Our 2U servers and disk shelves stand in shared data halls, where anyone in the aisle can pull a hot-swap drive. We need a removable, lockable front bezel that keeps hands off the drives while the server runs.

1. Volume is 50,000 a year. It is a mid-priced accessory: cost counts, but it must feel solid.
2. It covers both rack ears within the EIA-310 2U panel space, 482.6 x 88.1 mm, and stands at most 30 mm in front of them. Only what engages the ears may pass behind their front face, by 10 mm at most.
3. Mass is at most 0.8 kg.
4. It fits our existing ears, in 1.5 mm steel sheet. Distances are from the centre of the front.
   - Left, 235 mm out: two openings 17 mm tall and 6 mm wide, with lower edges 16 mm above and 29 mm below centre. Also two pockets, 37 to 42.2 mm above and below centre, 4.4 mm wide and 236 mm out.
   - Right: two slots 13 mm tall and 7.5 mm wide, 23 mm above and below centre, with outer edges 237.5 mm out.
5. One technician fits and removes it by hand, without tools. It closes without the key, at 30 N or less. Release takes 12 N or less from a thumb.
6. Locked, it withstands a 100 N pull at either end, 80 N on the release and 0.7 N·m on the key.
7. No opening passes a 25 mm ball, yet at least a fifth of the front is open. The server gives off 500 W.
8. A 100 N push or pull at the middle bends it by 2 mm at most. A finger pulling with 50 N anywhere on the guard over the openings breaks nothing.
9. Storage is at -20 to 60 °C. Plastics are UL 94 V-0.
10. House colours are metallic grey and black.
11. The maker produces small metal and plastic hardware. It has no trimming dies for castings and assembles by hand.

## Design

**A beam between two ears**

The bezel touches the server only at its ends, so it is first of all a beam. From the left openings to the right slots is about 471 mm. A 100 N load at the middle gives 100 x 471 / 4 = 11.8 N·m, and the bend may not exceed 2 mm.

Air and stiffness compete for the same 87 mm of height. I run one solid band along the middle and put the vents above and below it. The band widens at both ends, where the lock and the ear fittings need room.

An all-plastic bezel is the cheap answer. With two 2 mm ribs as deep as the room allows, about 28 mm, the band reaches some 18,300 mm⁴. At 2,400 MPa it still bends by about 5 mm. Pressed steel is stiff enough, but ten screw bosses, the hooks and the spring seat would have to be joined on by hand.

I choose die-cast zinc, which brings all of these out of one die. The band is 2 mm thick and about 43 mm wide, with two ribs 14.5 mm deep. That gives about 2,700 mm⁴ and 216 mm³, so the stress is 55 MPa. At 85,000 MPa the bend is 0.95 mm. Without the ribs, 43 x 2² / 6 = 29 mm³ would see over 400 MPa, which zinc does not bear. Aluminium would be lighter, but the mass limit doesn't demand it, and zinc is kinder to the die and to cored 2.7 mm pilot holes 9 mm deep.

The outer form is a hipped roof, 26 mm deep at the band and falling to the sides and ends.

**Ten openings without a trimming die**

I could cast the guard bars too. Then the flash of ten openings would have to be cleaned without a trimming die, and the black masked from the grey. So the casting has just two large cut-outs, and a black PC-ABS V0 moulding fills both. A mill trims the casting's gate and flash. The gate is a thin fan on the band's edge, where the seam hides it.

Two separate vent inserts would each need their own hold on the band. I join the halves by a channel behind it, which makes one moulding. Four ribs a side, 10 mm wide, leave five openings. They are up to 14 mm high from the front, and together they come to about 9,300 mm². That is 22% of 482 x 87 mm. At a 15 K rise, 500 W needs about 28 l/s, so the air passes at some 3 m/s. The gap between a rail and the window's inner edge is about 19 mm, so a 25 mm ball stays out.

Plastic grows more than zinc, by about 43 µm per metre and kelvin. From 20 to 60 °C that is 0.36 mm at a vent's end, 210 mm from the middle, where I leave a 0.6 mm gap. The eight frame screws bottom on zinc bosses that pass through slots in the moulding, so the frame can slide. The slots lengthen toward the ends.

**Closing without the key**

Latches at both ends would double the mechanism and occupy both hands. Instead, two fixed hooks enter the right ear and serve as a loose hinge. I cut the rims back over them so that the bezel can swing 30 degrees. Only the left end latches.

The simplest latch is a lock cam that grips the ear itself, but then every closing needs the key. I use a sliding plate of 2 mm steel with two hooks bent from it. Their ramps stand at 38 degrees to the push and lift the plate past the ear's edges. A spring returns it, and each hook laps its edge by 2.5 mm. Two tapered corner tabs enter the ear 2 mm ahead of the hooks, so they align the bezel and carry its weight.

A black slider, pegged and screwed to the plate, lifts it 6 mm and clears both edges by 3.5 mm. Slots round two cast bosses guide the plate and stop it at both ends. A galvanised steel cover closes it in from behind.

The spring is 0.6 mm stainless wire, 6.5 mm outside. It gives 4.1 N at rest and 6.5 N lifted, at 0.4 N/mm.

At a 100 N pull midway between the hooks each takes 50 N, 7.25 mm off the middle of its shank. That twists the 7 x 2 mm root with 362 N·mm, or about 46 MPa of shear. The 3 mm from the hook to the cover's edge adds 32 MPa of bending. Together they make about 85 MPa, against a yield of 140 MPa or more for DC01.

**The key blocks the slide**

I buy a quarter-turn tubular cam lock with an M12 x 1 body. Its cam swings to 0.3 mm in front of an arm of the latch plate. A forced slider pushes along the cam into the spindle, so it hardly tries to turn it. A washer with two ears stops the key against two lugs of the body.

The lock clamps a cast land, metal on metal, because plastic would creep under the nut. A moulded surround lies round the land and lines the slider's slot.

Depth decides where the lock goes. Its spindle ends 1.3 mm in front of the ears' plane. The end slope falls 0.19 mm per millimetre, so 7 mm further out there would be no room left.

**From casting to box**

At 50,000 a year, dies pay for every made part but the coiled spring. The frame, surround and slider are moulded. The latch plate, cover, cam and washer are stamped. The lock, nuts and thread-forming screws are bought.

1. Fit the surround into the painted faceplate from the front, lay both face down and heat-stake the two studs.
2. Screw on the vent frame from the middle outward.
3. Fit the lock and its nut, then washer, cam and cam nut.
4. On the bench, screw the slider to the latch plate and slip the spring on its tang. Grease the plate, hold the spring pressed together and lower the set over its bosses.
5. Screw on the cover, and try latch and lock on a gauge.

**Against the brief**

- Volume: the processes suit it. Cost: not costed. Solid feel: the zinc front serves it; to be judged in the hand.
- Space: met, at 482 x 87 mm and 26 mm in front of the ears. Tabs and hooks reach 9 mm behind.
- Mass: met, at about 0.71 kg. Roughly 78 cm³ of zinc at 6.7 g/cm³ makes 0.53 kg of it.
- Ears: met on the given sizes; to be tried on a gauge.
- By hand, without tools or key: met. The bezel must be closed unlocked, though. The cam allows 0.3 mm of lift and the ramps need 2.5 mm.
- Closing force: to be tested. I estimate 15 N greased and 27 N on dry steel, close to the limit.
- Thumb force: to be tested. I estimate 5 to 10 N with friction.
- 100 N at either end: met at mid height, but not at the left end's corners. On the left the hooks see the 85 MPa above. A pull at mid height puts 67 N on the upper one, which then sees about 115 MPa, still below yield. The plate levers on the cover's edge with up to about 75 N a side, 9 mm from the screw; on 26 x 1.5 mm of steel that is about 70 MPa. Pulled at the top corner, the bezel pivots on its lower rim, and the upper hook takes about 100 x 86 / 58 = 150 N. That makes some 255 MPa in the plate, beyond its 140 MPa, and 155 MPa in the cover. Pulled at the bottom corner, it pivots on its upper rim, and the lower hook takes about 100 x 86 / 73 = 118 N, or some 200 MPa. The hooks need wider roots and the cover more thickness, or both a stronger steel. On the right, 50 N acts 3.25 mm off a 12 x 2.1 mm hook shank, about 20 MPa. A corner pull puts 130 N on one hook, about 52 MPa, where zinc yields at some 200 MPa.
- 80 N on the locked release: to be tested, chiefly at the slider's screw.
- Key torque: to be tested. Each lug takes 0.7 / (2 x 0.005) = 70 N, about 100 MPa on its small face.
- Ball and open area: met, at 19 mm and 22%. Air for 500 W: 3 m/s has a velocity head of only 0.6 x 3² = 5 Pa, but the loss is still to be checked against the server's fans.
- 100 N at the middle: met, at 0.95 mm, or about 1.5 mm with the hooks' 0.5 mm of play. Near 400 N the band would take a set.
- 50 N on the guard: to be tested. The outer rails are 4.5 mm thick, 6 mm high and up to 101 mm long. At 1.8 mm a finger could break them: a sideways 20 N gives 20 x 101 / 8 = 252 N·mm on 3.2 mm³, already 78 MPa. At 4.5 mm they have 6 x 4.5² / 6 = 20 mm³. A 50 N pull gives 50 x 101 / 4 = 1,263 N·mm if the ribs let the rail turn. But the rail runs on past them along the next openings, 82 mm long, and that takes off 0.375 x 50 x 101² / (3 x 101 + 2 x 82) = 410 N·mm. The other 853 N·mm make about 42 MPa, against some 55 MPa at yield; a 50 N pull must prove it. The thick rails cost air, lengthen the moulding cycle and may show sink marks. At 50 N the ribs should sink no more than about 1.5 mm and the flared ends no more than about 7 mm; both are to be tested.
- Storage: met on the drawn sizes, with 0.36 mm of growth in a 0.6 mm gap. Whether the other 0.24 mm covers the length tolerances of moulding and casting is to be worked out. V-0: to be checked, as the grade's UL 94 listing must reach down to the surround's 1 mm lip. Colours: met.

design.py (build123d, millimetres) builds the pieces and their assembly, and ends with product, the parts list, where each made piece names the folder of its shop programs. Its other words: bodies: what moves as one, the first standing still; joins: how the copies of a body hold; joints: a tree, each at 0 in the pose drawn; after: joints that move first; holds_by: the pair that keeps a setting, or hand, or load; stops: copies that meet at the end of a range; springs: their two ends; order: each copy with the way it comes from, and how far; show: about six seconds of the product at work; set: formed after fitting; part_of: the larger machine; yearly: how many are made in a year; spec: the ratings, loads, sizes and flows of such a product; tools: tool points with their payload.

FILE: design.py
"""2U security bezel, lying on its back: y runs along it from the lock end, z out of its front, +x is down in the rack."""
from functools import cache
from math import acos, atan2, cos, degrees, radians, sin, tan

from build123d import *


# Outer form: a hipped roof, inside the 482.6 x 88.1 of an EIA-310 2U panel
LENGTH, HEIGHT = 482, 87
RIM_Z, EAVE_Z, END_Z, TOP_Z = 9, 20, 21, 35
BAND_X, CREASE_Y = 19, 168  # the flat top ends here
RIDGE_R, CREASE_R, EAVE_R, END_R = 3, 70, 1.5, 0.5
DRAFT, CORE_DRAFT, PLAY = 1, 1.5, 0.2
END_Y, SIDE_X = LENGTH / 2, HEIGHT / 2
TILT = atan2(TOP_Z - END_Z, END_Y - CREASE_Y)  # of the end slopes

# Faceplate
SIDE_WALL, END_EDGE = 1.6, 1.1
WALL = 2
VENT_X, VENT_Y, VENT_R, FLARE, FLARE_R = 21, 210.5, 6, 18.5, 35
CROSS_Y, CROSS_ROOT = 237, 2.4
# Half of the lock end's cross wall, as (x, z): the middle tab, and a notch behind each hook
TAB_EDGE = [(6, RIM_Z), (6.5, 16), (8, 16), (8, 14), (13, 14), (13, 16), (33, 16), (33, 14), (SIDE_X - 1, 14)]
CORNER_TAB = [(36.9, END_Z + 0.5), (37.3, 4), (38.8, 0), (40.6, 0), (41.8, 3), (42, RIM_Z)]
TAB_ROOT, TIP_Y, TIP_H = 4.4, 2.7, 4.3  # the corner tabs' tips slope inward, and enter the ear ahead of the hooks
FAR_Y, FAR_ROOT, FIXED_X, FIXED_W, TOE_T = 236, 3, 23, 12, 3  # the far cross wall and its two hooks
SWING = 30  # the rims are cut back over the far hooks, so that the bezel swings so far on them
STIFFENER_X, STIFFENER_ROOT, ROOT_R = 18.5, 2.2, 0.5
BOSS_D, BOSS_Z, SCREW_D, PILOT_D, PILOT_DEPTH = 6, 22.5, 2.9, 2.7, 9

# Vent frame
BORDER, DEPTH, RAIL, RAIL_Z, RAIL_R, EDGE_R = 4, 3.7, 4.5, 15, 3.5, 0.7  # the rails bear a finger's pull
RIB_YS, RIB_W, WINDOW_R = (-147.5, -55.5, 55.5, 147.5), 10, 2
SEAM, END_GAP = 0.3, 0.6  # to the faceplate: the frame grows more with heat
RIB_LIP, RIB_SKIN, FIN_T = 1.6, 2.6, 1.8  # the ribs are hollow behind
GUSSET, GUSSET_T, GUSSET_Y = [(21, 31), (21, 21), (42.5, 16), (42.5, 19)], 1.3, 4.1  # under each rib's far lip
KEEL, KEEL_X = [(0, 30), (0, 22), (40, 18), (40, 22.3)], VENT_X + 1.7  # under each flared border, as (along it, z)
# A fin under the upper rib nearest the lock, as (x, z)
FIN = [(-22, 31), (-22.5, 10.5), (-39, 10.5), (-42.5, 14), (-42.5, 19)]
TRAY_X, TRAY_Y, TRAY_Z, TRAY_WALL, WEB_X, SPRUE_HOLE = 20.5, 192, 18.5, 2, 32, 6
FRAME_SCREWS = [(x, y) for y in RIB_YS for x in (-9.5, 9.5)]  # one at the root of each rib
FRAME_SCREW_L, FLANGE_D, CUP_D, BOSS_HOLE = 8, 9, 15.4, BOSS_D + 0.3

# Lock surround and slider; their plans are measured along the slope, from the lock's centre
LOCK_Y = -214
PROUD, RECESS, SEAT_D = 1, 1, 18.5
SURROUND_R, SURROUND_X, SURROUND_Y, SHOULDER_Y = 11.5, -16, -23.5, -10
SLIDER_X, SLIDER_Y, PAD_L, PAD_W, PAD_H, STROKE = 1.5, -17, 12, 4.5, 1, 6
GRIPS, GRIP_PITCH, GRIP_W, GRIP_H, THUMB_W, THUMB_H = 5, 2, 1, 0.8, 1.8, 2
SLOT_PLAY = 0.4  # the slider runs free of its slot
COLLAR, SHUTTER_T, SHUTTER_GAP, STEM_L, STEM_W, STEM_PILOT, STEM_DEPTH = 1.2, 1.3, 0.5, 16, 4.8, 1.8, 7.5
PEG_XS, PEG_D, PEG_L = (-6.5, 6.5), 2, 1.8  # they set the slider square on the latch plate
STUDS, STUD_D, STUD_PROUD = [(-11.5, -10), (8.5, -10)], 1.6, 2.6  # the surround's, heat-staked behind the faceplate
LAND_D = 15.2  # the faceplate rises through the surround, so that the lock is clamped on metal

# Tubular cam lock: M12 x 1 body, 10 across its flats; M5 spindle with a plain drive, 4 across their flats
HEAD_D, HEAD_TOP_D, HEAD_H, KEYWAY_D, POST_D, PINS, PIN_D = 17.5, 15, 3, 8, 5, 4, 1.2
BODY_D, BODY_AF, BODY_L, NUT_AF, NUT_H, CAM_NUT_AF, CAM_NUT_H = 12, 10, 9.5, 15, 3, 8, 2.7
JOURNAL_D, DRIVE_D, DRIVE_L, SPINDLE_D, SPINDLE_AF, SPINDLE_L, KEY_TURN = 7, 6, 2, 5, 4, 6.3, 90
WASHER_T, HUB_R, EAR_R, EAR_ANGLE, LUG_R, LUG_H = 1, 4.15, 6.5, 30, 4.5, 0.95  # an ear spreads so far to each side
CAM_T, CAM_R, CAM_REACH = 2, 5.5, 16

# Latch, with y from the lock's centre: hooks and tabs mate with the chassis maker's own rack ears
PLATE_T, PLATE_Z, BEND_R = 2, 13.5, 1.5
HOOK_XS, HOOK_Y, SHANK, NOSE, SOLE_Z, CATCH_Z = (-25.5, 19.5), -22, 7, 5, 2, 7
RAMP_H, RAMP_ANGLE = 4.3, 38  # a straight ramp, at this angle to the push
LAP = 2.5  # of each keeper over its nose
GUIDES, NOTCH_Y, SIDE_Y, BACK_Y, LOCK_GAP = [(-26, -9), (26, -9)], -5, -2.5, 7, 0.3
SPRING_X, SPRING_Y, SEAT_L, TANG_L, TANG_W = -30, 1.5, 2.3, 11, 3.5  # the spring rides on a tang of the latch plate
SPRING_D, SPRING_WIRE, SPRING_L = 6.5, 0.6, 18
COVER_T, SCREW_HOLE, STEM_HOLE = 1.5, 3.3, 2.5

LOCK_AT = Vector(0, LOCK_Y, END_Z + (END_Y + LOCK_Y) * tan(TILT))
NORMAL = Vector(0, -sin(TILT), cos(TILT))
STEM_Y = SLIDER_Y * cos(TILT)
SLIDER_AT = LOCK_AT + (SLIDER_X, STEM_Y, STEM_Y * tan(TILT))
FLOOR = RECESS + WALL  # the back of the lock's recess lies so far under the face
PLATE_TOP, GUIDE_Z, SPRING_Z = PLATE_Z + PLATE_T, PLATE_Z - PLAY / 2, PLATE_Z + PLATE_T / 2
SHOULDER_X = SPRING_X + SPRING_L
BEND_Y = HOOK_Y + PLATE_T + BEND_R
FRONT_Y = BEND_Y + 1
GUIDE_BOSSES = [(x, LOCK_Y + y) for x, y in GUIDES]
GUIDE_SLOT_L, GUIDE_SLOT_W = BOSS_D + STROKE + 0.15, BOSS_D + 2 * PLAY
UP = (Align.CENTER, Align.CENTER, Align.MIN)


def oblong(x0, x1, y, width, r):
    return [(x0, y - width / 2, r), (x1, y - width / 2, r), (x1, y + width / 2, r), (x0, y + width / 2, r)]


def polar(r, angle, *corner):
    return (r * cos(radians(angle)), r * sin(radians(angle)), *corner)


def mirrored(half):
    return [*half, *((-x, *rest) for x, *rest in reversed(half))]


# Outlines of the stampings as (x, y, corner radius)
TANG = [(x, SPRING_Y + y, r) for y, x, r in mirrored([(TANG_W / 2, SHOULDER_X, 0.6), (TANG_W / 2, SHOULDER_X - TANG_L, 1.2)])]
PLATE_BACK = [(39, FRONT_Y, 2), (39, SIDE_Y, 2), (25, SIDE_Y, 2), (25, BACK_Y, 2), (CAM_REACH + LOCK_GAP, BACK_Y, 1), (CAM_REACH + LOCK_GAP, NOTCH_Y, 1),
              (-7.5, NOTCH_Y, 1), (-7.5, BACK_Y, 2), (SHOULDER_X, BACK_Y, 1), *TANG, (SHOULDER_X, SIDE_Y, 0.7), (-34.5, SIDE_Y, 2), (-34.5, FRONT_Y, 2)]
PLATE_TONGUE = [(SLIDER_X + x, y, 1) for x, y in mirrored([(-12, FRONT_Y), (-9.5, STEM_Y - 4.3)])]
PLATE_HOLES = [(SLIDER_X, STEM_Y, STEM_HOLE), *((SLIDER_X + x, STEM_Y, PEG_D + 0.1) for x in PEG_XS)]  # (x, y, diameter)
COVER = [(-34, -18, 2), (-8, -18, 1), (-8, -13, 2), (5, -13, 2), (5, -18, 1), (34, -18, 2), (34, BACK_Y, 2), (18, BACK_Y, 2), (18, NOTCH_Y, 1), (-34, NOTCH_Y, 2)]
CAM = oblong(-CAM_R, CAM_REACH, 0, 2 * CAM_R, CAM_R - 0.5)
EAR = [(HUB_R, -EAR_ANGLE, 0.4), (EAR_R, -EAR_ANGLE, 0.5), (EAR_R, EAR_ANGLE, 0.5), (HUB_R, EAR_ANGLE, 0.4), (6.8, 90, 4.1)]  # (radius, angle, corner radius)
WASHER = [polar(r, angle + turn, corner) for turn in (0, 180) for r, angle, corner in EAR]
SPINDLE_HOLE = mirrored([(2.3, -SPINDLE_AF / 2 - 0.05, 0.5), (DRIVE_D / 2 + 0.75, 0, DRIVE_D / 2), (2.3, SPINDLE_AF / 2 + 0.05, 0.5)])


def lean(height, angle=DRAFT):
    return height * tan(radians(angle))


def outline(corners):
    """A face from corners (x, y) or (x, y, radius)."""
    points = [c[:2] for c in corners]
    area = sum(a[0] * b[1] - a[1] * b[0] for a, b in zip(points, points[1:] + points[:1]))
    with BuildSketch() as s:
        Polygon(points if area > 0 else points[::-1])
        for x, y, r in (c for c in corners if len(c) > 2):
            fillet(s.vertices().sort_by_distance((x, y, 0))[0], r)
    return s.sketch


def slope(rise, at=Vector()):
    """The plane of the lock end's slope, so far above a point of it."""
    return Plane(at + (0, 0, rise), (1, 0, 0), NORMAL)


def sloped(plan, low, high, at=Vector(), taper=DRAFT):
    """A plan on that slope, drawn up along z from low to high with its draft; a negative taper opens upward."""
    with BuildPart() as p:
        with BuildSketch(slope(low, at)):
            add(plan)
        extrude(amount=high - low, dir=(0, 0, 1), taper=taper)
    return p.part


def rib(plane, corners, root, draft=CORE_DRAFT):
    """An upright rib of that outline, which thins downward from its root."""
    top, low = max(c[1] for c in corners) + 1, min(c[1] for c in corners) - 1
    with BuildPart() as p:
        extrude(outline(corners), amount=root, both=True)
        with BuildSketch(Plane.ZY):
            add(outline(mirrored([(root / 2 - lean(top - low, draft), low), (root / 2, top)])))
        extrude(amount=LENGTH, both=True, mode=Mode.INTERSECT)
    return plane * p.part


@cache
def roof(drop=0, side=0):
    """The outer form; or the room that lies so far under its faces and inside its side walls, open at the ends."""
    x, eave = SIDE_X - side, EAVE_Z - drop + side * (TOP_Z - EAVE_Z) / (SIDE_X - BAND_X)
    across = [(x, RIM_Z), (x - lean(eave - RIM_Z, CORE_DRAFT if drop else DRAFT), eave, EAVE_R), (BAND_X, TOP_Z - drop)]
    edge = END_Z - min(drop, END_EDGE)
    along = [(END_Y, RIM_Z), (END_Y - lean(edge - RIM_Z), edge), (CREASE_Y, TOP_Z - drop, CREASE_R)]
    if drop > END_EDGE:  # the wall thins toward the ends
        along.insert(2, (END_Y - (drop - END_EDGE) / tan(TILT), edge))
    with BuildPart() as p:
        with BuildSketch(Plane.XZ):
            add(outline(mirrored(across)))
        extrude(amount=LENGTH, both=True)
        with BuildSketch(Plane.YZ):
            add(outline(mirrored(along)))
        extrude(amount=HEIGHT, both=True, mode=Mode.INTERSECT)
        if not drop:
            fillet([e for e in p.edges() if e.center().Z > END_Z + 1 and abs(e.center().X) > 1], RIDGE_R)
            fillet([e for e in p.edges() if abs(e.center().Y) > END_Y - 1 and e.center().Z > RIM_Z + 1], END_R)
    return p.part


def flared_end(inset, short, corner):
    """The edge of a vent's flared end, so far inside the faceplate's edge and so far short of its end."""
    x, y, knee = VENT_X + inset, VENT_Y - short, CREASE_Y - lean(inset, FLARE / 2)
    return [(x, knee, FLARE_R - inset), (x + lean(y - knee, FLARE), y, corner), (HEIGHT, y)]


def vent_plan(inset, short):
    end = flared_end(inset, short, VENT_R - inset)
    return outline(end + [(x, -y, *r) for x, y, *r in reversed(end)])


def vents(inset=0, short=0):
    """The two cut-outs of the faceplate, which the vent frame fills from behind."""
    with BuildPart() as p:
        with BuildSketch(Plane.XY.offset(RIM_Z)):
            add(vent_plan(inset, short))
        extrude(amount=TOP_Z, taper=DRAFT)
        mirror(about=Plane.YZ)
    return p.part


def surround_plan(grow=0):
    shoulder = Vector(SURROUND_X, SHOULDER_Y)
    touch = shoulder.normalized().rotate(Axis.Z, -degrees(acos(SURROUND_R / shoulder.length))) * SURROUND_R
    with BuildSketch() as s:
        with BuildLine():
            Polyline(touch, shoulder, (SURROUND_X, SURROUND_Y), (SURROUND_R, SURROUND_Y), (SURROUND_R, 0))
            ThreePointArc((SURROUND_R, 0), (0, SURROUND_R), touch)
        make_face()
        fillet(s.vertices().sort_by_distance(shoulder)[0], 12)
        fillet(s.vertices().group_by(Axis.Y)[0], 2.5)
        if grow:
            offset(amount=grow)
    return s.sketch


def slot_plan(grow):
    """The room that the slider's pad runs through, grown all round."""
    return outline(oblong(SLIDER_X - PAD_L / 2 - STROKE - grow, SLIDER_X + PAD_L / 2 + grow, SLIDER_Y, PAD_W + 2 * grow, PLAY + grow))


def double_flat(d, across):
    with BuildSketch() as s:
        Circle(d / 2)
        Rectangle(across, d + 1, mode=Mode.INTERSECT)
    return s.sketch


def disc(d, at=(0, 0)):
    with BuildSketch() as s:
        with Locations(at):
            Circle(d / 2)
    return s.sketch


def lock_pocket():
    """The surround's recess round the lock's land, with the openings for slider, studs and lock."""
    lock_hole = Pos(0, FLOOR / 2 * sin(TILT)) * double_flat(BODY_D + 0.8, BODY_AF + PLAY)  # along z, and so longer than the leaning 12 x 10 body
    with BuildPart() as p:
        add(sloped(surround_plan(PLAY), -RECESS, PROUD, LOCK_AT, -2 * CORE_DRAFT))
        add(sloped(disc(LAND_D), -RECESS, 0, LOCK_AT, 2 * CORE_DRAFT), mode=Mode.SUBTRACT)
        for plan in (slot_plan(SLOT_PLAY + COLLAR + PLAY), lock_hole, *(disc(STUD_D + PLAY, at) for at in STUDS)):
            add(sloped(plan, -FLOOR, PROUD / 2, LOCK_AT, -CORE_DRAFT))
    return p.part


def faceplate_inside():
    """Cross walls, stiffeners, bosses, and the spring's seat and cradle."""
    slide_z, shank, face = PLATE_TOP + PLAY, FIXED_W / 2 + lean(RIM_Z, CORE_DRAFT), CROSS_Y + CROSS_ROOT / 2
    root = [(SIDE_X - 1, RIM_Z), (SIDE_X - 1, END_Z + 0.5)]
    fixed_edge = [(FIXED_X - shank, RIM_Z), (FIXED_X - FIXED_W / 2, 0), (FIXED_X + FIXED_W / 2, 0), (FIXED_X + shank, RIM_Z)]
    stiffener = [(TRAY_Y + 1, TRAY_Z), (TRAY_Y + 9, slide_z), (CROSS_Y, slide_z), (CROSS_Y, TOP_Z - 1)]
    with BuildPart() as p:
        add(rib(Plane.XZ.offset(face - TAB_ROOT / 2), CORNER_TAB + root, TAB_ROOT))
        with BuildSketch(Plane.YZ):
            Polygon((-face, 0), (TIP_Y - face, 0), (-face, TIP_H))
        extrude(amount=HEIGHT, mode=Mode.SUBTRACT)
        mirror(about=Plane.YZ)
        add(rib(Plane.XZ.offset(CROSS_Y), mirrored(TAB_EDGE + root[1:]), CROSS_ROOT))
        add(rib(Plane.XZ.offset(-FAR_Y), mirrored(fixed_edge + root), FAR_ROOT))
        for x in (-STIFFENER_X, STIFFENER_X):  # the vent frame lies on them, and their ends are the latch plate's slideways
            add(rib(Plane.YZ.offset(x), mirrored(stiffener), STIFFENER_ROOT))
        for places, z in ((FRAME_SCREWS, BOSS_Z), (GUIDE_BOSSES, GUIDE_Z)):
            with BuildSketch(Plane.XY.offset(z)):
                with Locations(places):
                    Circle(BOSS_D / 2)
            extrude(amount=TOP_Z - z, taper=-CORE_DRAFT)
        with BuildSketch(Plane((SPRING_X - SEAT_L / 2, LOCK_Y + SPRING_Y, SPRING_Z - SPRING_D / 2))):
            RectangleRounded(SEAT_L - 2 * lean(SPRING_D, CORE_DRAFT), SPRING_D, 0.4)
        extrude(amount=TOP_Z - GUIDE_Z, taper=-CORE_DRAFT)
        cradle = [(SPRING_X - 1, slide_z), (-STIFFENER_X, slide_z), (-STIFFENER_X, LOCK_AT.Z), (SPRING_X - 1, LOCK_AT.Z)]
        add(rib(Plane.XZ.offset(-LOCK_Y - SPRING_Y), cradle, WALL))
        with BuildSketch(Plane((SPRING_X, LOCK_Y + SPRING_Y, SPRING_Z), z_dir=(1, 0, 0))):
            Circle(SPRING_D / 2 + 2 * PLAY)
        extrude(amount=SPRING_L, mode=Mode.SUBTRACT)
        add(roof(WALL / 2, SIDE_WALL / 2) + Box(HEIGHT, LENGTH, RIM_Z, align=UP, mode=Mode.PRIVATE), mode=Mode.INTERSECT)
    return p.part


@cache
def make_faceplate():
    with BuildPart() as p:
        add(roof())
        add(roof(WALL, SIDE_WALL), mode=Mode.SUBTRACT)
        add(faceplate_inside())
        fillet([e for e in p.edges(Select.NEW) if not -CROSS_Y + 4 < e.center().Y < -TRAY_Y - 5], ROOT_R)  # the roots of walls and bosses, but for those over the latch
        add(vents(), mode=Mode.SUBTRACT)
        heel, sole = FAR_Y + FAR_ROOT / 2, CATCH_Z - TOE_T
        with BuildSketch(Plane.YZ):  # the rims rock on the ear at this heel, in line with the hooks' throats
            Polygon((heel, RIM_Z), (END_Y, RIM_Z), (END_Y, RIM_Z + lean(END_Y - heel, SWING)))
        extrude(amount=HEIGHT, both=True, mode=Mode.SUBTRACT)
        with BuildSketch(Plane.YZ.offset(FIXED_X), Plane.YZ.offset(-FIXED_X)):  # toes with a lead-in
            Polygon((FAR_Y, sole), (END_Y, sole), (END_Y, CATCH_Z - 0.6), (END_Y - 0.6, CATCH_Z), (FAR_Y, CATCH_Z))
        extrude(amount=FIXED_W / 2 - 1, both=True)
        fillet(p.edges(Select.NEW), 0.4)
        add(sloped(surround_plan(WALL), -FLOOR, -RECESS / 2, LOCK_AT, -CORE_DRAFT).split(Plane.XZ.offset(CROSS_Y), Keep.BOTTOM))  # the recess's floor
        add(lock_pocket(), mode=Mode.SUBTRACT)
        for places, z in ((FRAME_SCREWS, BOSS_Z), (GUIDE_BOSSES, GUIDE_Z)):  # cored for thread-forming screws
            with Locations([(x, y, z) for x, y in places]):
                Cone(PILOT_D / 2, PILOT_D / 2 - lean(PILOT_DEPTH, CORE_DRAFT), PILOT_DEPTH, align=UP, mode=Mode.SUBTRACT)
    return p.part


def windows():
    """Five openings a side, cut down to the rail."""
    x, z = VENT_X + BORDER, RAIL_Z + RAIL_R
    bays = [(a + RIB_W / 2, b - RIB_W / 2) for a, b in zip(RIB_YS, RIB_YS[1:])]
    last = RIB_YS[-1] + RIB_W / 2
    end = flared_end(BORDER, RIB_W, WINDOW_R) + [(HEIGHT, last), (x, last, WINDOW_R)]
    plans = [[(x, a, WINDOW_R), (HEIGHT, a), (HEIGHT, b), (x, b, WINDOW_R)] for a, b in bays] + [end, [(u, -v, *r) for u, v, *r in end]]
    with BuildPart() as p:
        for plan in plans:
            with BuildSketch(Plane.XY.offset(z)):
                add(outline(plan))
            extrude(amount=TOP_Z - z, taper=-DRAFT)
            a, b = min(c[1] for c in plan), max(c[1] for c in plan)
            with BuildSketch(Plane((SIDE_X - RAIL - 0.5, (a + b) / 2, z), (0, 1, 0), (1, 0, 0))):
                SlotOverall(b - a, 2 * RAIL_R)
            extrude(amount=2 * BORDER)
        mirror(about=Plane.YZ)
    return p.part


def tray(grow=0):
    """The channel under the band that ties the two sides together, with a cup for each screw."""
    z = TRAY_Z - grow
    with BuildPart() as p:
        with BuildSketch(Plane.XZ):
            add(outline(mirrored([(TRAY_X + grow, z, 1 + grow), (TRAY_X + grow + lean(TOP_Z - z), TOP_Z)])))
        extrude(amount=VENT_Y, both=True)
        with BuildSketch(Plane.XY.offset(z)):
            with Locations(FRAME_SCREWS):
                Circle(CUP_D / 2 - grow)
        extrude(amount=BOSS_Z + TRAY_WALL - TRAY_Z, taper=2 * DRAFT, mode=Mode.SUBTRACT)
        fillet(p.edges(Select.LAST).filter_by(GeomType.CIRCLE), ROOT_R)
    return p.part


@cache
def frame_back():
    """The room behind the vent frame, with the hollows of its ribs."""
    with BuildPart() as p:
        with BuildSketch():
            with Locations([(x * (VENT_X + BORDER + SIDE_X - RAIL) / 2, y) for x in (-1, 1) for y in RIB_YS]):
                RectangleRounded(SIDE_X - VENT_X - BORDER - 2 * RAIL, RIB_W - 2 * RIB_LIP, 1)
        extrude(amount=TOP_Z)
        add(roof(RIB_SKIN, RAIL), mode=Mode.INTERSECT)
        add(roof(DEPTH, RAIL))
        add(tray(TRAY_WALL), mode=Mode.SUBTRACT)
        fillet([e for e in p.edges(Select.NEW) if e.center().Z > EAVE_Z], ROOT_R)
    return p.part

def make_vent_frame(drilled=True):
    with BuildPart() as p:
        with BuildSketch(Plane.XY.offset(RIM_Z)):
            Rectangle(2 * WEB_X, 2 * TRAY_Y)
        extrude(amount=TOP_Z, taper=DRAFT)
        add(roof(WALL + PLAY, SIDE_WALL), mode=Mode.INTERSECT)
        add(roof() & vents(SEAM, END_GAP))
        add([frame_back(), tray()], mode=Mode.SUBTRACT)
        add(windows(), mode=Mode.SUBTRACT)
        skin = roof().shell()
        fillet([e for e in p.edges(Select.NEW) if skin.distance_to(e @ 0.5) < 0.001], EDGE_R)
        add(rib(Plane.XZ.offset(RIB_W / 2 - RIB_LIP - RIB_YS[0]), FIN, FIN_T, DRAFT / 2))
        add([rib(Plane.XZ.offset(-y - GUSSET_Y), [(side * x, z) for x, z in GUSSET], GUSSET_T, DRAFT / 2) for y in RIB_YS for side in (-1, 1)])
        keels = [Pos(side * KEEL_X, CREASE_Y) * Rot(Z=-side * FLARE) * rib(Plane.YZ, KEEL, FIN_T, DRAFT / 2) for side in (-1, 1)]
        add([Rot(Z=turn) * keel for turn in (0, 180) for keel in keels])
        # The bosses pass through these slots and take the screws' squeeze: the frame is located across, and free to grow with heat
        with BuildSketch(Plane.XY.offset(BOSS_Z)):
            for x, y in FRAME_SCREWS:
                with Locations((x, y)):
                    SlotOverall(BOSS_HOLE + abs(y) / 150, BOSS_HOLE, rotation=90)
        extrude(amount=TRAY_WALL, taper=-DRAFT, mode=Mode.SUBTRACT)
        if drilled:  # where the sprue stood
            Hole(SPRUE_HOLE / 2)
    return p.part


def slider_slot():
    return sloped(slot_plan(SLOT_PLAY + lean(FLOOR + PROUD)), -FLOOR, PROUD)


@cache
def make_lock_surround(staked=True):
    with BuildPart() as p:
        add(sloped(surround_plan(), -RECESS, PROUD))
        add(sloped(disc(SEAT_D), 0, PROUD, taper=-DRAFT), mode=Mode.SUBTRACT)
        fillet(p.faces().sort_by(Axis((0, 0, 0), NORMAL))[-1].edges(), 0.6)
        add(sloped(slot_plan(SLOT_PLAY + COLLAR), -FLOOR, 0, taper=-DRAFT))
        add(slider_slot(), mode=Mode.SUBTRACT)
        add(sloped(disc(LAND_D + 2 * PLAY), -RECESS, 0, taper=-DRAFT), mode=Mode.SUBTRACT)  # the lock's head laps the lip that is left
        spread = 2 if staked else 1
        for at in STUDS:
            add(sloped(disc(STUD_D, at), -FLOOR, 0, taper=0))
            add(sloped(disc(spread * STUD_D, at), -FLOOR - STUD_PROUD / spread**2, -FLOOR, taper=0))
    return p.part


@cache
def make_slider():
    """Origin: where its axis meets the faceplate's face."""
    top, back, foot = PROUD + PAD_H, -FLOOR - SHUTTER_GAP, PLATE_TOP - SLIDER_AT.Z
    grips = [(PAD_L / 2 - GRIP_W / 2 - 0.3 - i * GRIP_PITCH, GRIP_W, GRIP_H) for i in range(GRIPS)]
    with BuildPart() as p:
        add(sloped(outline(oblong(-PAD_L / 2, PAD_L / 2, 0, PAD_W, 0.5)), back, top, taper=DRAFT / 2))
        for x, width, height in [*grips, (THUMB_W / 2 + 0.2 - PAD_L / 2, THUMB_W, THUMB_H)]:
            add(sloped(outline(oblong(x - width / 2, x + width / 2, 0, PAD_W - 0.3, 0.4)), top, top + height))
            fillet(p.edges(Select.LAST).group_by(Axis((0, 0, 0), NORMAL))[-1], 0.3)
        reach = PAD_L / 2 + STROKE + 0.8  # the shutter keeps the slot shut
        add(sloped(outline(oblong(-reach, reach, 0, PAD_W + 2 * COLLAR, 1)), back - SHUTTER_T, back))
        with BuildSketch(Plane.XY.offset(foot)):  # the stem stands on the latch plate with its whole length
            RectangleRounded(STEM_L, STEM_W, 1)
        extrude(amount=back - SHUTTER_T / 2 - foot, taper=-DRAFT)
        with Locations((0, 0, foot)):
            Cone(STEM_PILOT / 2, STEM_PILOT / 2 - lean(STEM_DEPTH, DRAFT / 2), STEM_DEPTH, align=UP, mode=Mode.SUBTRACT)
        with Locations([(x, 0, foot - PEG_L) for x in PEG_XS]):
            Cone(PEG_D / 2 - 0.1, PEG_D / 2, PEG_L, align=UP)
        with Locations([(x, 0, foot) for x in (-PAD_L / 3, PAD_L / 3)]):  # cored out
            Cone(1.2, 1.1, PROUD - foot, align=UP, mode=Mode.SUBTRACT)
    return p.part


def hook(x, root):
    """A hook's outline against height, from its root down round the ramp and back."""
    tip = x + SHANK + NOSE
    return [(x, root), (x, SOLE_Z, 1), (tip - lean(RAMP_H, RAMP_ANGLE), SOLE_Z, 1), (tip, SOLE_Z + RAMP_H, 0.5), (tip, CATCH_Z, 0.4), (x + SHANK, CATCH_Z, 0.5), (x + SHANK, root)]


def plate_outline(flaps):
    """The latch plate's outline, with these corners at its two hooks."""
    a, b = ([(x, FRONT_Y, 0.9), *flap, (x + SHANK, FRONT_Y, 0.9)] for x, flap in zip(HOOK_XS, flaps))
    return a + PLATE_TONGUE + b + PLATE_BACK


@cache
def make_latch_plate():
    with BuildPart() as p:
        with BuildSketch():
            add(outline(plate_outline([[(x, BEND_Y), (x + SHANK, BEND_Y)] for x in HOOK_XS])))
            with Locations([(x + STROKE / 2, y) for x, y in GUIDES]):  # the two bosses guide the plate, and the slots' ends stop it
                SlotOverall(GUIDE_SLOT_L, GUIDE_SLOT_W, mode=Mode.SUBTRACT)
            for x, y, d in PLATE_HOLES:
                with Locations((x, y)):
                    Circle(d / 2, mode=Mode.SUBTRACT)
        extrude(amount=PLATE_T)
        with BuildSketch(Plane.XZ.offset(-BEND_Y)):
            with Locations([(x + SHANK / 2, PLATE_T / 2) for x in HOOK_XS]):
                Rectangle(SHANK, PLATE_T)
        revolve(axis=Axis((0, BEND_Y, -BEND_R), (1, 0, 0)), revolution_arc=90)
        with BuildSketch(Plane((0, HOOK_Y, -PLATE_Z), (1, 0, 0), (0, -1, 0))):
            add([outline(hook(x, PLATE_Z - BEND_R)) for x in HOOK_XS])
        extrude(amount=-PLATE_T)
    return p.part


def on_spindle(corners, thickness):
    with BuildPart() as p:
        with BuildSketch():
            add(outline(corners))
            add(outline(SPINDLE_HOLE), mode=Mode.SUBTRACT)
        extrude(amount=thickness)
    return p.part


def make_latch_cover():
    with BuildPart() as p:
        extrude(outline(COVER), amount=COVER_T)
        with Locations(GUIDES):
            Hole(SCREW_HOLE / 2)
    return p.part


def make_lock_cam():
    return on_spindle(CAM, CAM_T)


def make_stop_washer():  # its two ears meet the lock body's two lugs at once, whichever way up it is fitted
    return on_spindle(WASHER, WASHER_T)


def make_spring():
    with BuildPart() as p:
        Cylinder(SPRING_D / 2, SPRING_L, align=UP)
        Hole(SPRING_D / 2 - SPRING_WIRE)
    return p.part


def make_lock_body():
    with BuildPart() as p:
        with BuildSketch(Plane.XZ):
            add(outline([(0, 0), (HEAD_D / 2, 0), (HEAD_D / 2, PROUD), (HEAD_TOP_D / 2, HEAD_H, 1), (0, HEAD_H)]))
        revolve(axis=Axis.Z)
        extrude(double_flat(BODY_D, BODY_AF), amount=0.1 - BODY_L)
        with BuildSketch(Plane.XY.offset(0.1 - BODY_L)):  # stop lugs: two sectors of the wall
            first, last = EAR_ANGLE + KEY_TURN, 180 - EAR_ANGLE
            with PolarLocations(0, 2):
                Polygon(polar(1, first), polar(BODY_D, first), polar(BODY_D, last), polar(1, last))
            add(double_flat(BODY_D, BODY_AF), mode=Mode.INTERSECT)
            Circle(LUG_R, mode=Mode.SUBTRACT)
        extrude(amount=-LUG_H)
        with Locations((0, 0, HEAD_H)):
            CounterBoreHole(JOURNAL_D / 2, KEYWAY_D / 2, HEAD_H + BODY_L / 2)
        with BuildSketch(Plane.XY.offset(HEAD_H)):  # the key's lug passes here, locked and unlocked
            with PolarLocations(KEYWAY_D / 2, 2, 180, 2 * KEY_TURN):
                Rectangle(2.2, 1.6)
        extrude(amount=-1.5, mode=Mode.SUBTRACT)
    return p.part


def make_lock_plug():
    with BuildPart() as p:
        with Locations((0, 0, 0.05 - BODY_L / 2)):
            Cylinder(KEYWAY_D / 2 - 0.05, BODY_L / 2 - 1.05, align=UP)
        with Locations((0, 0, -BODY_L)):
            Cylinder(JOURNAL_D / 2 - 0.05, BODY_L - 1, align=UP)
            Cylinder(POST_D / 2, BODY_L + HEAD_H - 0.3, align=UP)
        fillet(p.edges().sort_by(Axis.Z)[-1], 0.5)
        with Locations((-POST_D / 2, 0, -1)):
            Box(1.6, 1.2, HEAD_H + 1, align=UP, mode=Mode.SUBTRACT)
        with Locations((0, 0, -1)), PolarLocations((POST_D + KEYWAY_D) / 4, PINS, 45):  # the pins' ends, in the keyway
            Cylinder(PIN_D / 2, 2, align=UP)
        for d, length in ((DRIVE_D, DRIVE_L), (SPINDLE_D, SPINDLE_L)):
            with BuildSketch(Plane.XY.offset(-BODY_L)):
                add(double_flat(d, SPINDLE_AF), rotation=90)
            extrude(amount=-length)
    return p.part


def make_nut(across, height, d):
    with BuildPart() as p:
        with BuildSketch():
            RegularPolygon(across / 2, 6, major_radius=False)
            Circle(d / 2, mode=Mode.SUBTRACT)
        extrude(amount=height)
    return p.part


def make_screw(d, length, head_d, head_h, washer_d=0):
    """A pan-head thread-forming screw with a cross recess, plain or with a washer head."""
    with BuildPart() as p:
        with BuildSketch(Plane.XZ):
            add(outline([(0, -length), (0.1 * d, -length), (d / 2, 0.8 * d - length), (d / 2, 0), (head_d / 2, 0), (head_d / 2, head_h, head_h / 2), (0, head_h)]))
        revolve(axis=Axis.Z)
        if washer_d:
            Cylinder(washer_d / 2, head_h / 3, align=UP)
        with BuildSketch(Plane.XY.offset(head_h)):
            Rectangle(d, d / 4)
            Rectangle(d / 4, d)
        extrude(amount=-head_h / 2, mode=Mode.SUBTRACT)
    return p.part


if __name__ == "__main__":
    lock, over = slope(0, LOCK_AT).location, Rot(180, 0, 0)
    screw, frame_screw = make_screw(SCREW_D, 9.5, 5.5, 2.4), make_screw(SCREW_D, FRAME_SCREW_L, 5.5, 2.4, FLANGE_D)
    cam_z = -BODY_L - WASHER_T - CAM_T
    assembly = Compound(children=[
        Location((0, 0, 0)) * make_faceplate(),  # Faceplate-1
        Location((0, 0, 0)) * make_vent_frame(),  # Vent frame-1
        Location(LOCK_AT) * make_lock_surround(),  # Lock surround-1
        Location(SLIDER_AT) * make_slider(),  # Release slider-1
        Location((0, LOCK_Y, PLATE_Z)) * make_latch_plate(),  # Latch plate-1
        Location((0, LOCK_Y, GUIDE_Z - COVER_T)) * make_latch_cover(),  # Latch cover-1
        Location((SPRING_X, LOCK_Y + SPRING_Y, SPRING_Z), (0, 90, 0)) * make_spring(),  # Return spring-1
        lock * make_lock_body(),  # Lock body-1
        lock * make_lock_plug(),  # Lock plug-1
        lock * Pos(Z=-FLOOR * cos(TILT) - NUT_H) * make_nut(NUT_AF, NUT_H, BODY_D),  # Body nut-1
        lock * Pos(Z=cam_z + CAM_T) * make_stop_washer(),  # Stop washer-1
        lock * Pos(Z=cam_z) * make_lock_cam(),  # Lock cam-1
        lock * Pos(Z=cam_z) * over * make_nut(CAM_NUT_AF, CAM_NUT_H, SPINDLE_D),  # Cam nut-1
        *[Pos(x, y, BOSS_Z) * over * frame_screw for x, y in FRAME_SCREWS],  # Frame screw
        *[Pos(x, y, GUIDE_Z - COVER_T) * over * screw for x, y in GUIDE_BOSSES],  # Screw
        Location((SLIDER_AT.X, SLIDER_AT.Y, PLATE_Z)) * over * make_screw(2.2, 8, 4.2, 1.8),  # Slider screw-1
    ])


def from_behind(*copies, way=(0, 0, -1)):
    return {"put": list(copies), "from": list(way), "travel": 35}


LOCK_UNIT = "miniature tubular cam lock, M12 x 1, 4 pins, quarter turn"
product = {
    "name": "2U server security front bezel",
    "yearly": 50000,
    "part_of": "2U rack server",
    "pieces": {
        "Faceplate": {"folder": "faceplate", "material": "zinc", "finish": "#74777b paint"},
        "Vent frame": {"folder": "vent_frame", "material": "PC-ABS V0", "finish": "#2a2a2d plastic"},
        "Lock surround": {"folder": "lock_surround", "material": "PC-ABS V0", "finish": "#2a2a2d plastic", "set": True},
        "Release slider": {"folder": "slider", "material": "PC-ABS V0", "finish": "#161618 plastic"},
        "Latch plate": {"folder": "latch_plate", "material": "steel DC01", "finish": "blackened steel"},  # oiled, and greased where it slides
        "Latch cover": {"folder": "latch_cover", "material": "galvanised steel DX51D", "finish": "zinc steel"},
        "Lock cam": {"folder": "lock_cam", "material": "steel DC01", "finish": "zinc steel"},
        "Stop washer": {"folder": "stop_washer", "material": "stainless spring steel 301", "finish": "stainless steel"},
        "Return spring": {"folder": "spring", "material": "stainless steel 304", "finish": "stainless steel"},
        "Lock body": {"bought": LOCK_UNIT, "material": "zinc", "finish": "#0e0c0c paint", "grams": 8,
                      "threads": [{"male": True, "d": BODY_D, "pitch": 1, "from": [0, 0, 0], "to": [0, 0, 0.1 - BODY_L - LUG_H]}]},
        "Lock plug": {"bought": LOCK_UNIT, "material": "zinc", "finish": "#0e0c0c paint", "grams": 4,
                      "threads": [{"male": True, "d": SPINDLE_D, "pitch": 0.8, "from": [0, 0, -BODY_L - DRIVE_L], "to": [0, 0, -BODY_L - SPINDLE_L]}]},
        "Body nut": {"bought": "cam lock panel nut M12 x 1, 15 across flats, with a locking patch", "material": "mild steel S235", "finish": "zinc steel", "grams": 2,
                     "threads": [{"male": False, "d": BODY_D, "pitch": 1, "from": [0, 0, 0], "to": [0, 0, NUT_H]}]},
        "Cam nut": {"bought": "hexagon thin nut DIN 439 M5 with a locking patch", "material": "mild steel S235", "finish": "zinc steel", "grams": 0.8,
                    "threads": [{"male": False, "d": SPINDLE_D, "pitch": 0.8, "from": [0, 0, 0], "to": [0, 0, CAM_NUT_H]}]},
        "Frame screw": {"bought": "thread-forming screw 2.9 x 8, washer head 9", "material": "case-hardening steel 16MnCr5", "finish": "zinc steel", "grams": 0.9,
                        "threads": [{"male": True, "d": SCREW_D, "pitch": -1.1, "from": [0, 0, 0], "to": [0, 0, -FRAME_SCREW_L]}]},
        "Screw": {"bought": "TAPPING 2.9x9.5"},
        "Slider screw": {"bought": "TAPPING 2.2x8"},
    },
    "bodies": {
        "bezel": ["Faceplate-1"],
        "latch": ["Latch plate-1", "Release slider-1", "Slider screw-1"],
        "plug": ["Lock plug-1", "Stop washer-1", "Lock cam-1", "Cam nut-1"],
    },
    "joins": [["Lock surround-1", "Faceplate-1", "stake"]],
    "joints": [
        {"name": "key", "type": "hinge", "on": "bezel", "moves": "plug", "at": list(LOCK_AT), "axis": list(NORMAL), "range": [0, KEY_TURN],
         "holds_by": ["Lock body-1", "Lock plug-1"]},  # the lock's pins hold it at either end; all but their tips, and the key, are left out
        {"name": "latch", "type": "slide", "on": "bezel", "moves": "latch", "at": [0, LOCK_Y + GUIDES[0][1], PLATE_Z + PLATE_T / 2], "axis": [-1, 0, 0],
         "range": [0, STROKE], "after": {"key": KEY_TURN}},  # as drawn it is locked: the cam stands in the plate's way
    ],
    "stops": [*({"joint": "key", "at": at, "between": ["Stop washer-1", "Lock body-1"]} for at in (0, KEY_TURN)),
              *({"joint": "latch", "at": at, "between": ["Latch plate-1", "Faceplate-1"]} for at in (0, STROKE))],
    "springs": [{"copy": "Return spring-1", "from": ["bezel", [SPRING_X, LOCK_Y + SPRING_Y, SPRING_Z]],
                 "to": ["latch", [SHOULDER_X, LOCK_Y + SPRING_Y, SPRING_Z]]}],
    "order": [
        {"put": ["Faceplate-1"]},
        {"put": ["Lock surround-1"], "from": [0, 0, 1], "travel": 20},
        from_behind("Vent frame-1"),
        from_behind(*(f"Frame screw-{i + 1}" for i in range(len(FRAME_SCREWS)))),
        {"put": ["Lock body-1", "Lock plug-1"], "from": list(NORMAL), "travel": 30},
        *(from_behind(copy, way=-NORMAL) for copy in ("Body nut-1", "Stop washer-1", "Lock cam-1", "Cam nut-1")),
        {"group": "latch", "steps": [{"put": ["Release slider-1"]}, from_behind("Latch plate-1"), from_behind("Slider screw-1"),
                                     {"put": ["Return spring-1"], "from": [-1, 0, 0], "travel": 25}]},
        from_behind("@latch"),
        from_behind("Latch cover-1"),
        from_behind("Screw-1", "Screw-2"),
    ],
    "show": [{"move": {"key": KEY_TURN}, "seconds": 1.5}, {"move": {"latch": STROKE}, "seconds": 1.5},
             {"move": {"latch": 0}, "seconds": 1}, {"move": {"key": 0}, "seconds": 1.5}],
    "spec": {
        "size": [LENGTH, HEIGHT, TOP_Z],  # it bolts to no post: its hooks and tabs have the chassis maker's own sizes
        "grams": 710,
        "air": {"in": [0, 0, 1], "watts": 500, "rise": 15},  # the bezel makes no heat: these are the server's watts, whose air passes through
        "work": [{"drive": "latch", "by": "finger", "out": "latch", "travel": STROKE}],
        "loads": [
            *({"on": "Latch plate-1", "newtons": 50, "way": [0, 0, -1], "at": [x + SHANK + NOSE - LAP / 2, LOCK_Y + HOOK_Y + PLATE_T / 2, CATCH_Z]}
              for x in HOOK_XS),  # the keepers' hold against a pull of 100 N
            {"on": "Faceplate-1", "newtons": 100, "way": [0, 0, -1], "at": [0, 0, TOP_Z]},
            {"on": "Vent frame-1", "newtons": 50, "way": [0, 0, 1], "at": [34, RIB_YS[2], 25]},  # a finger hooked behind a rib
            {"joint": "latch", "newtons": 80},
            {"joint": "key", "newton_metres": 0.7},
        ],
        # Unlocked by its key, the lock end swings out about the far hooks, which are then drawn out lengthwise
        "swap": {"pull": [0, 0, 1], "grip": "Faceplate-1", "release": "latch", "tools": False},
    },
}
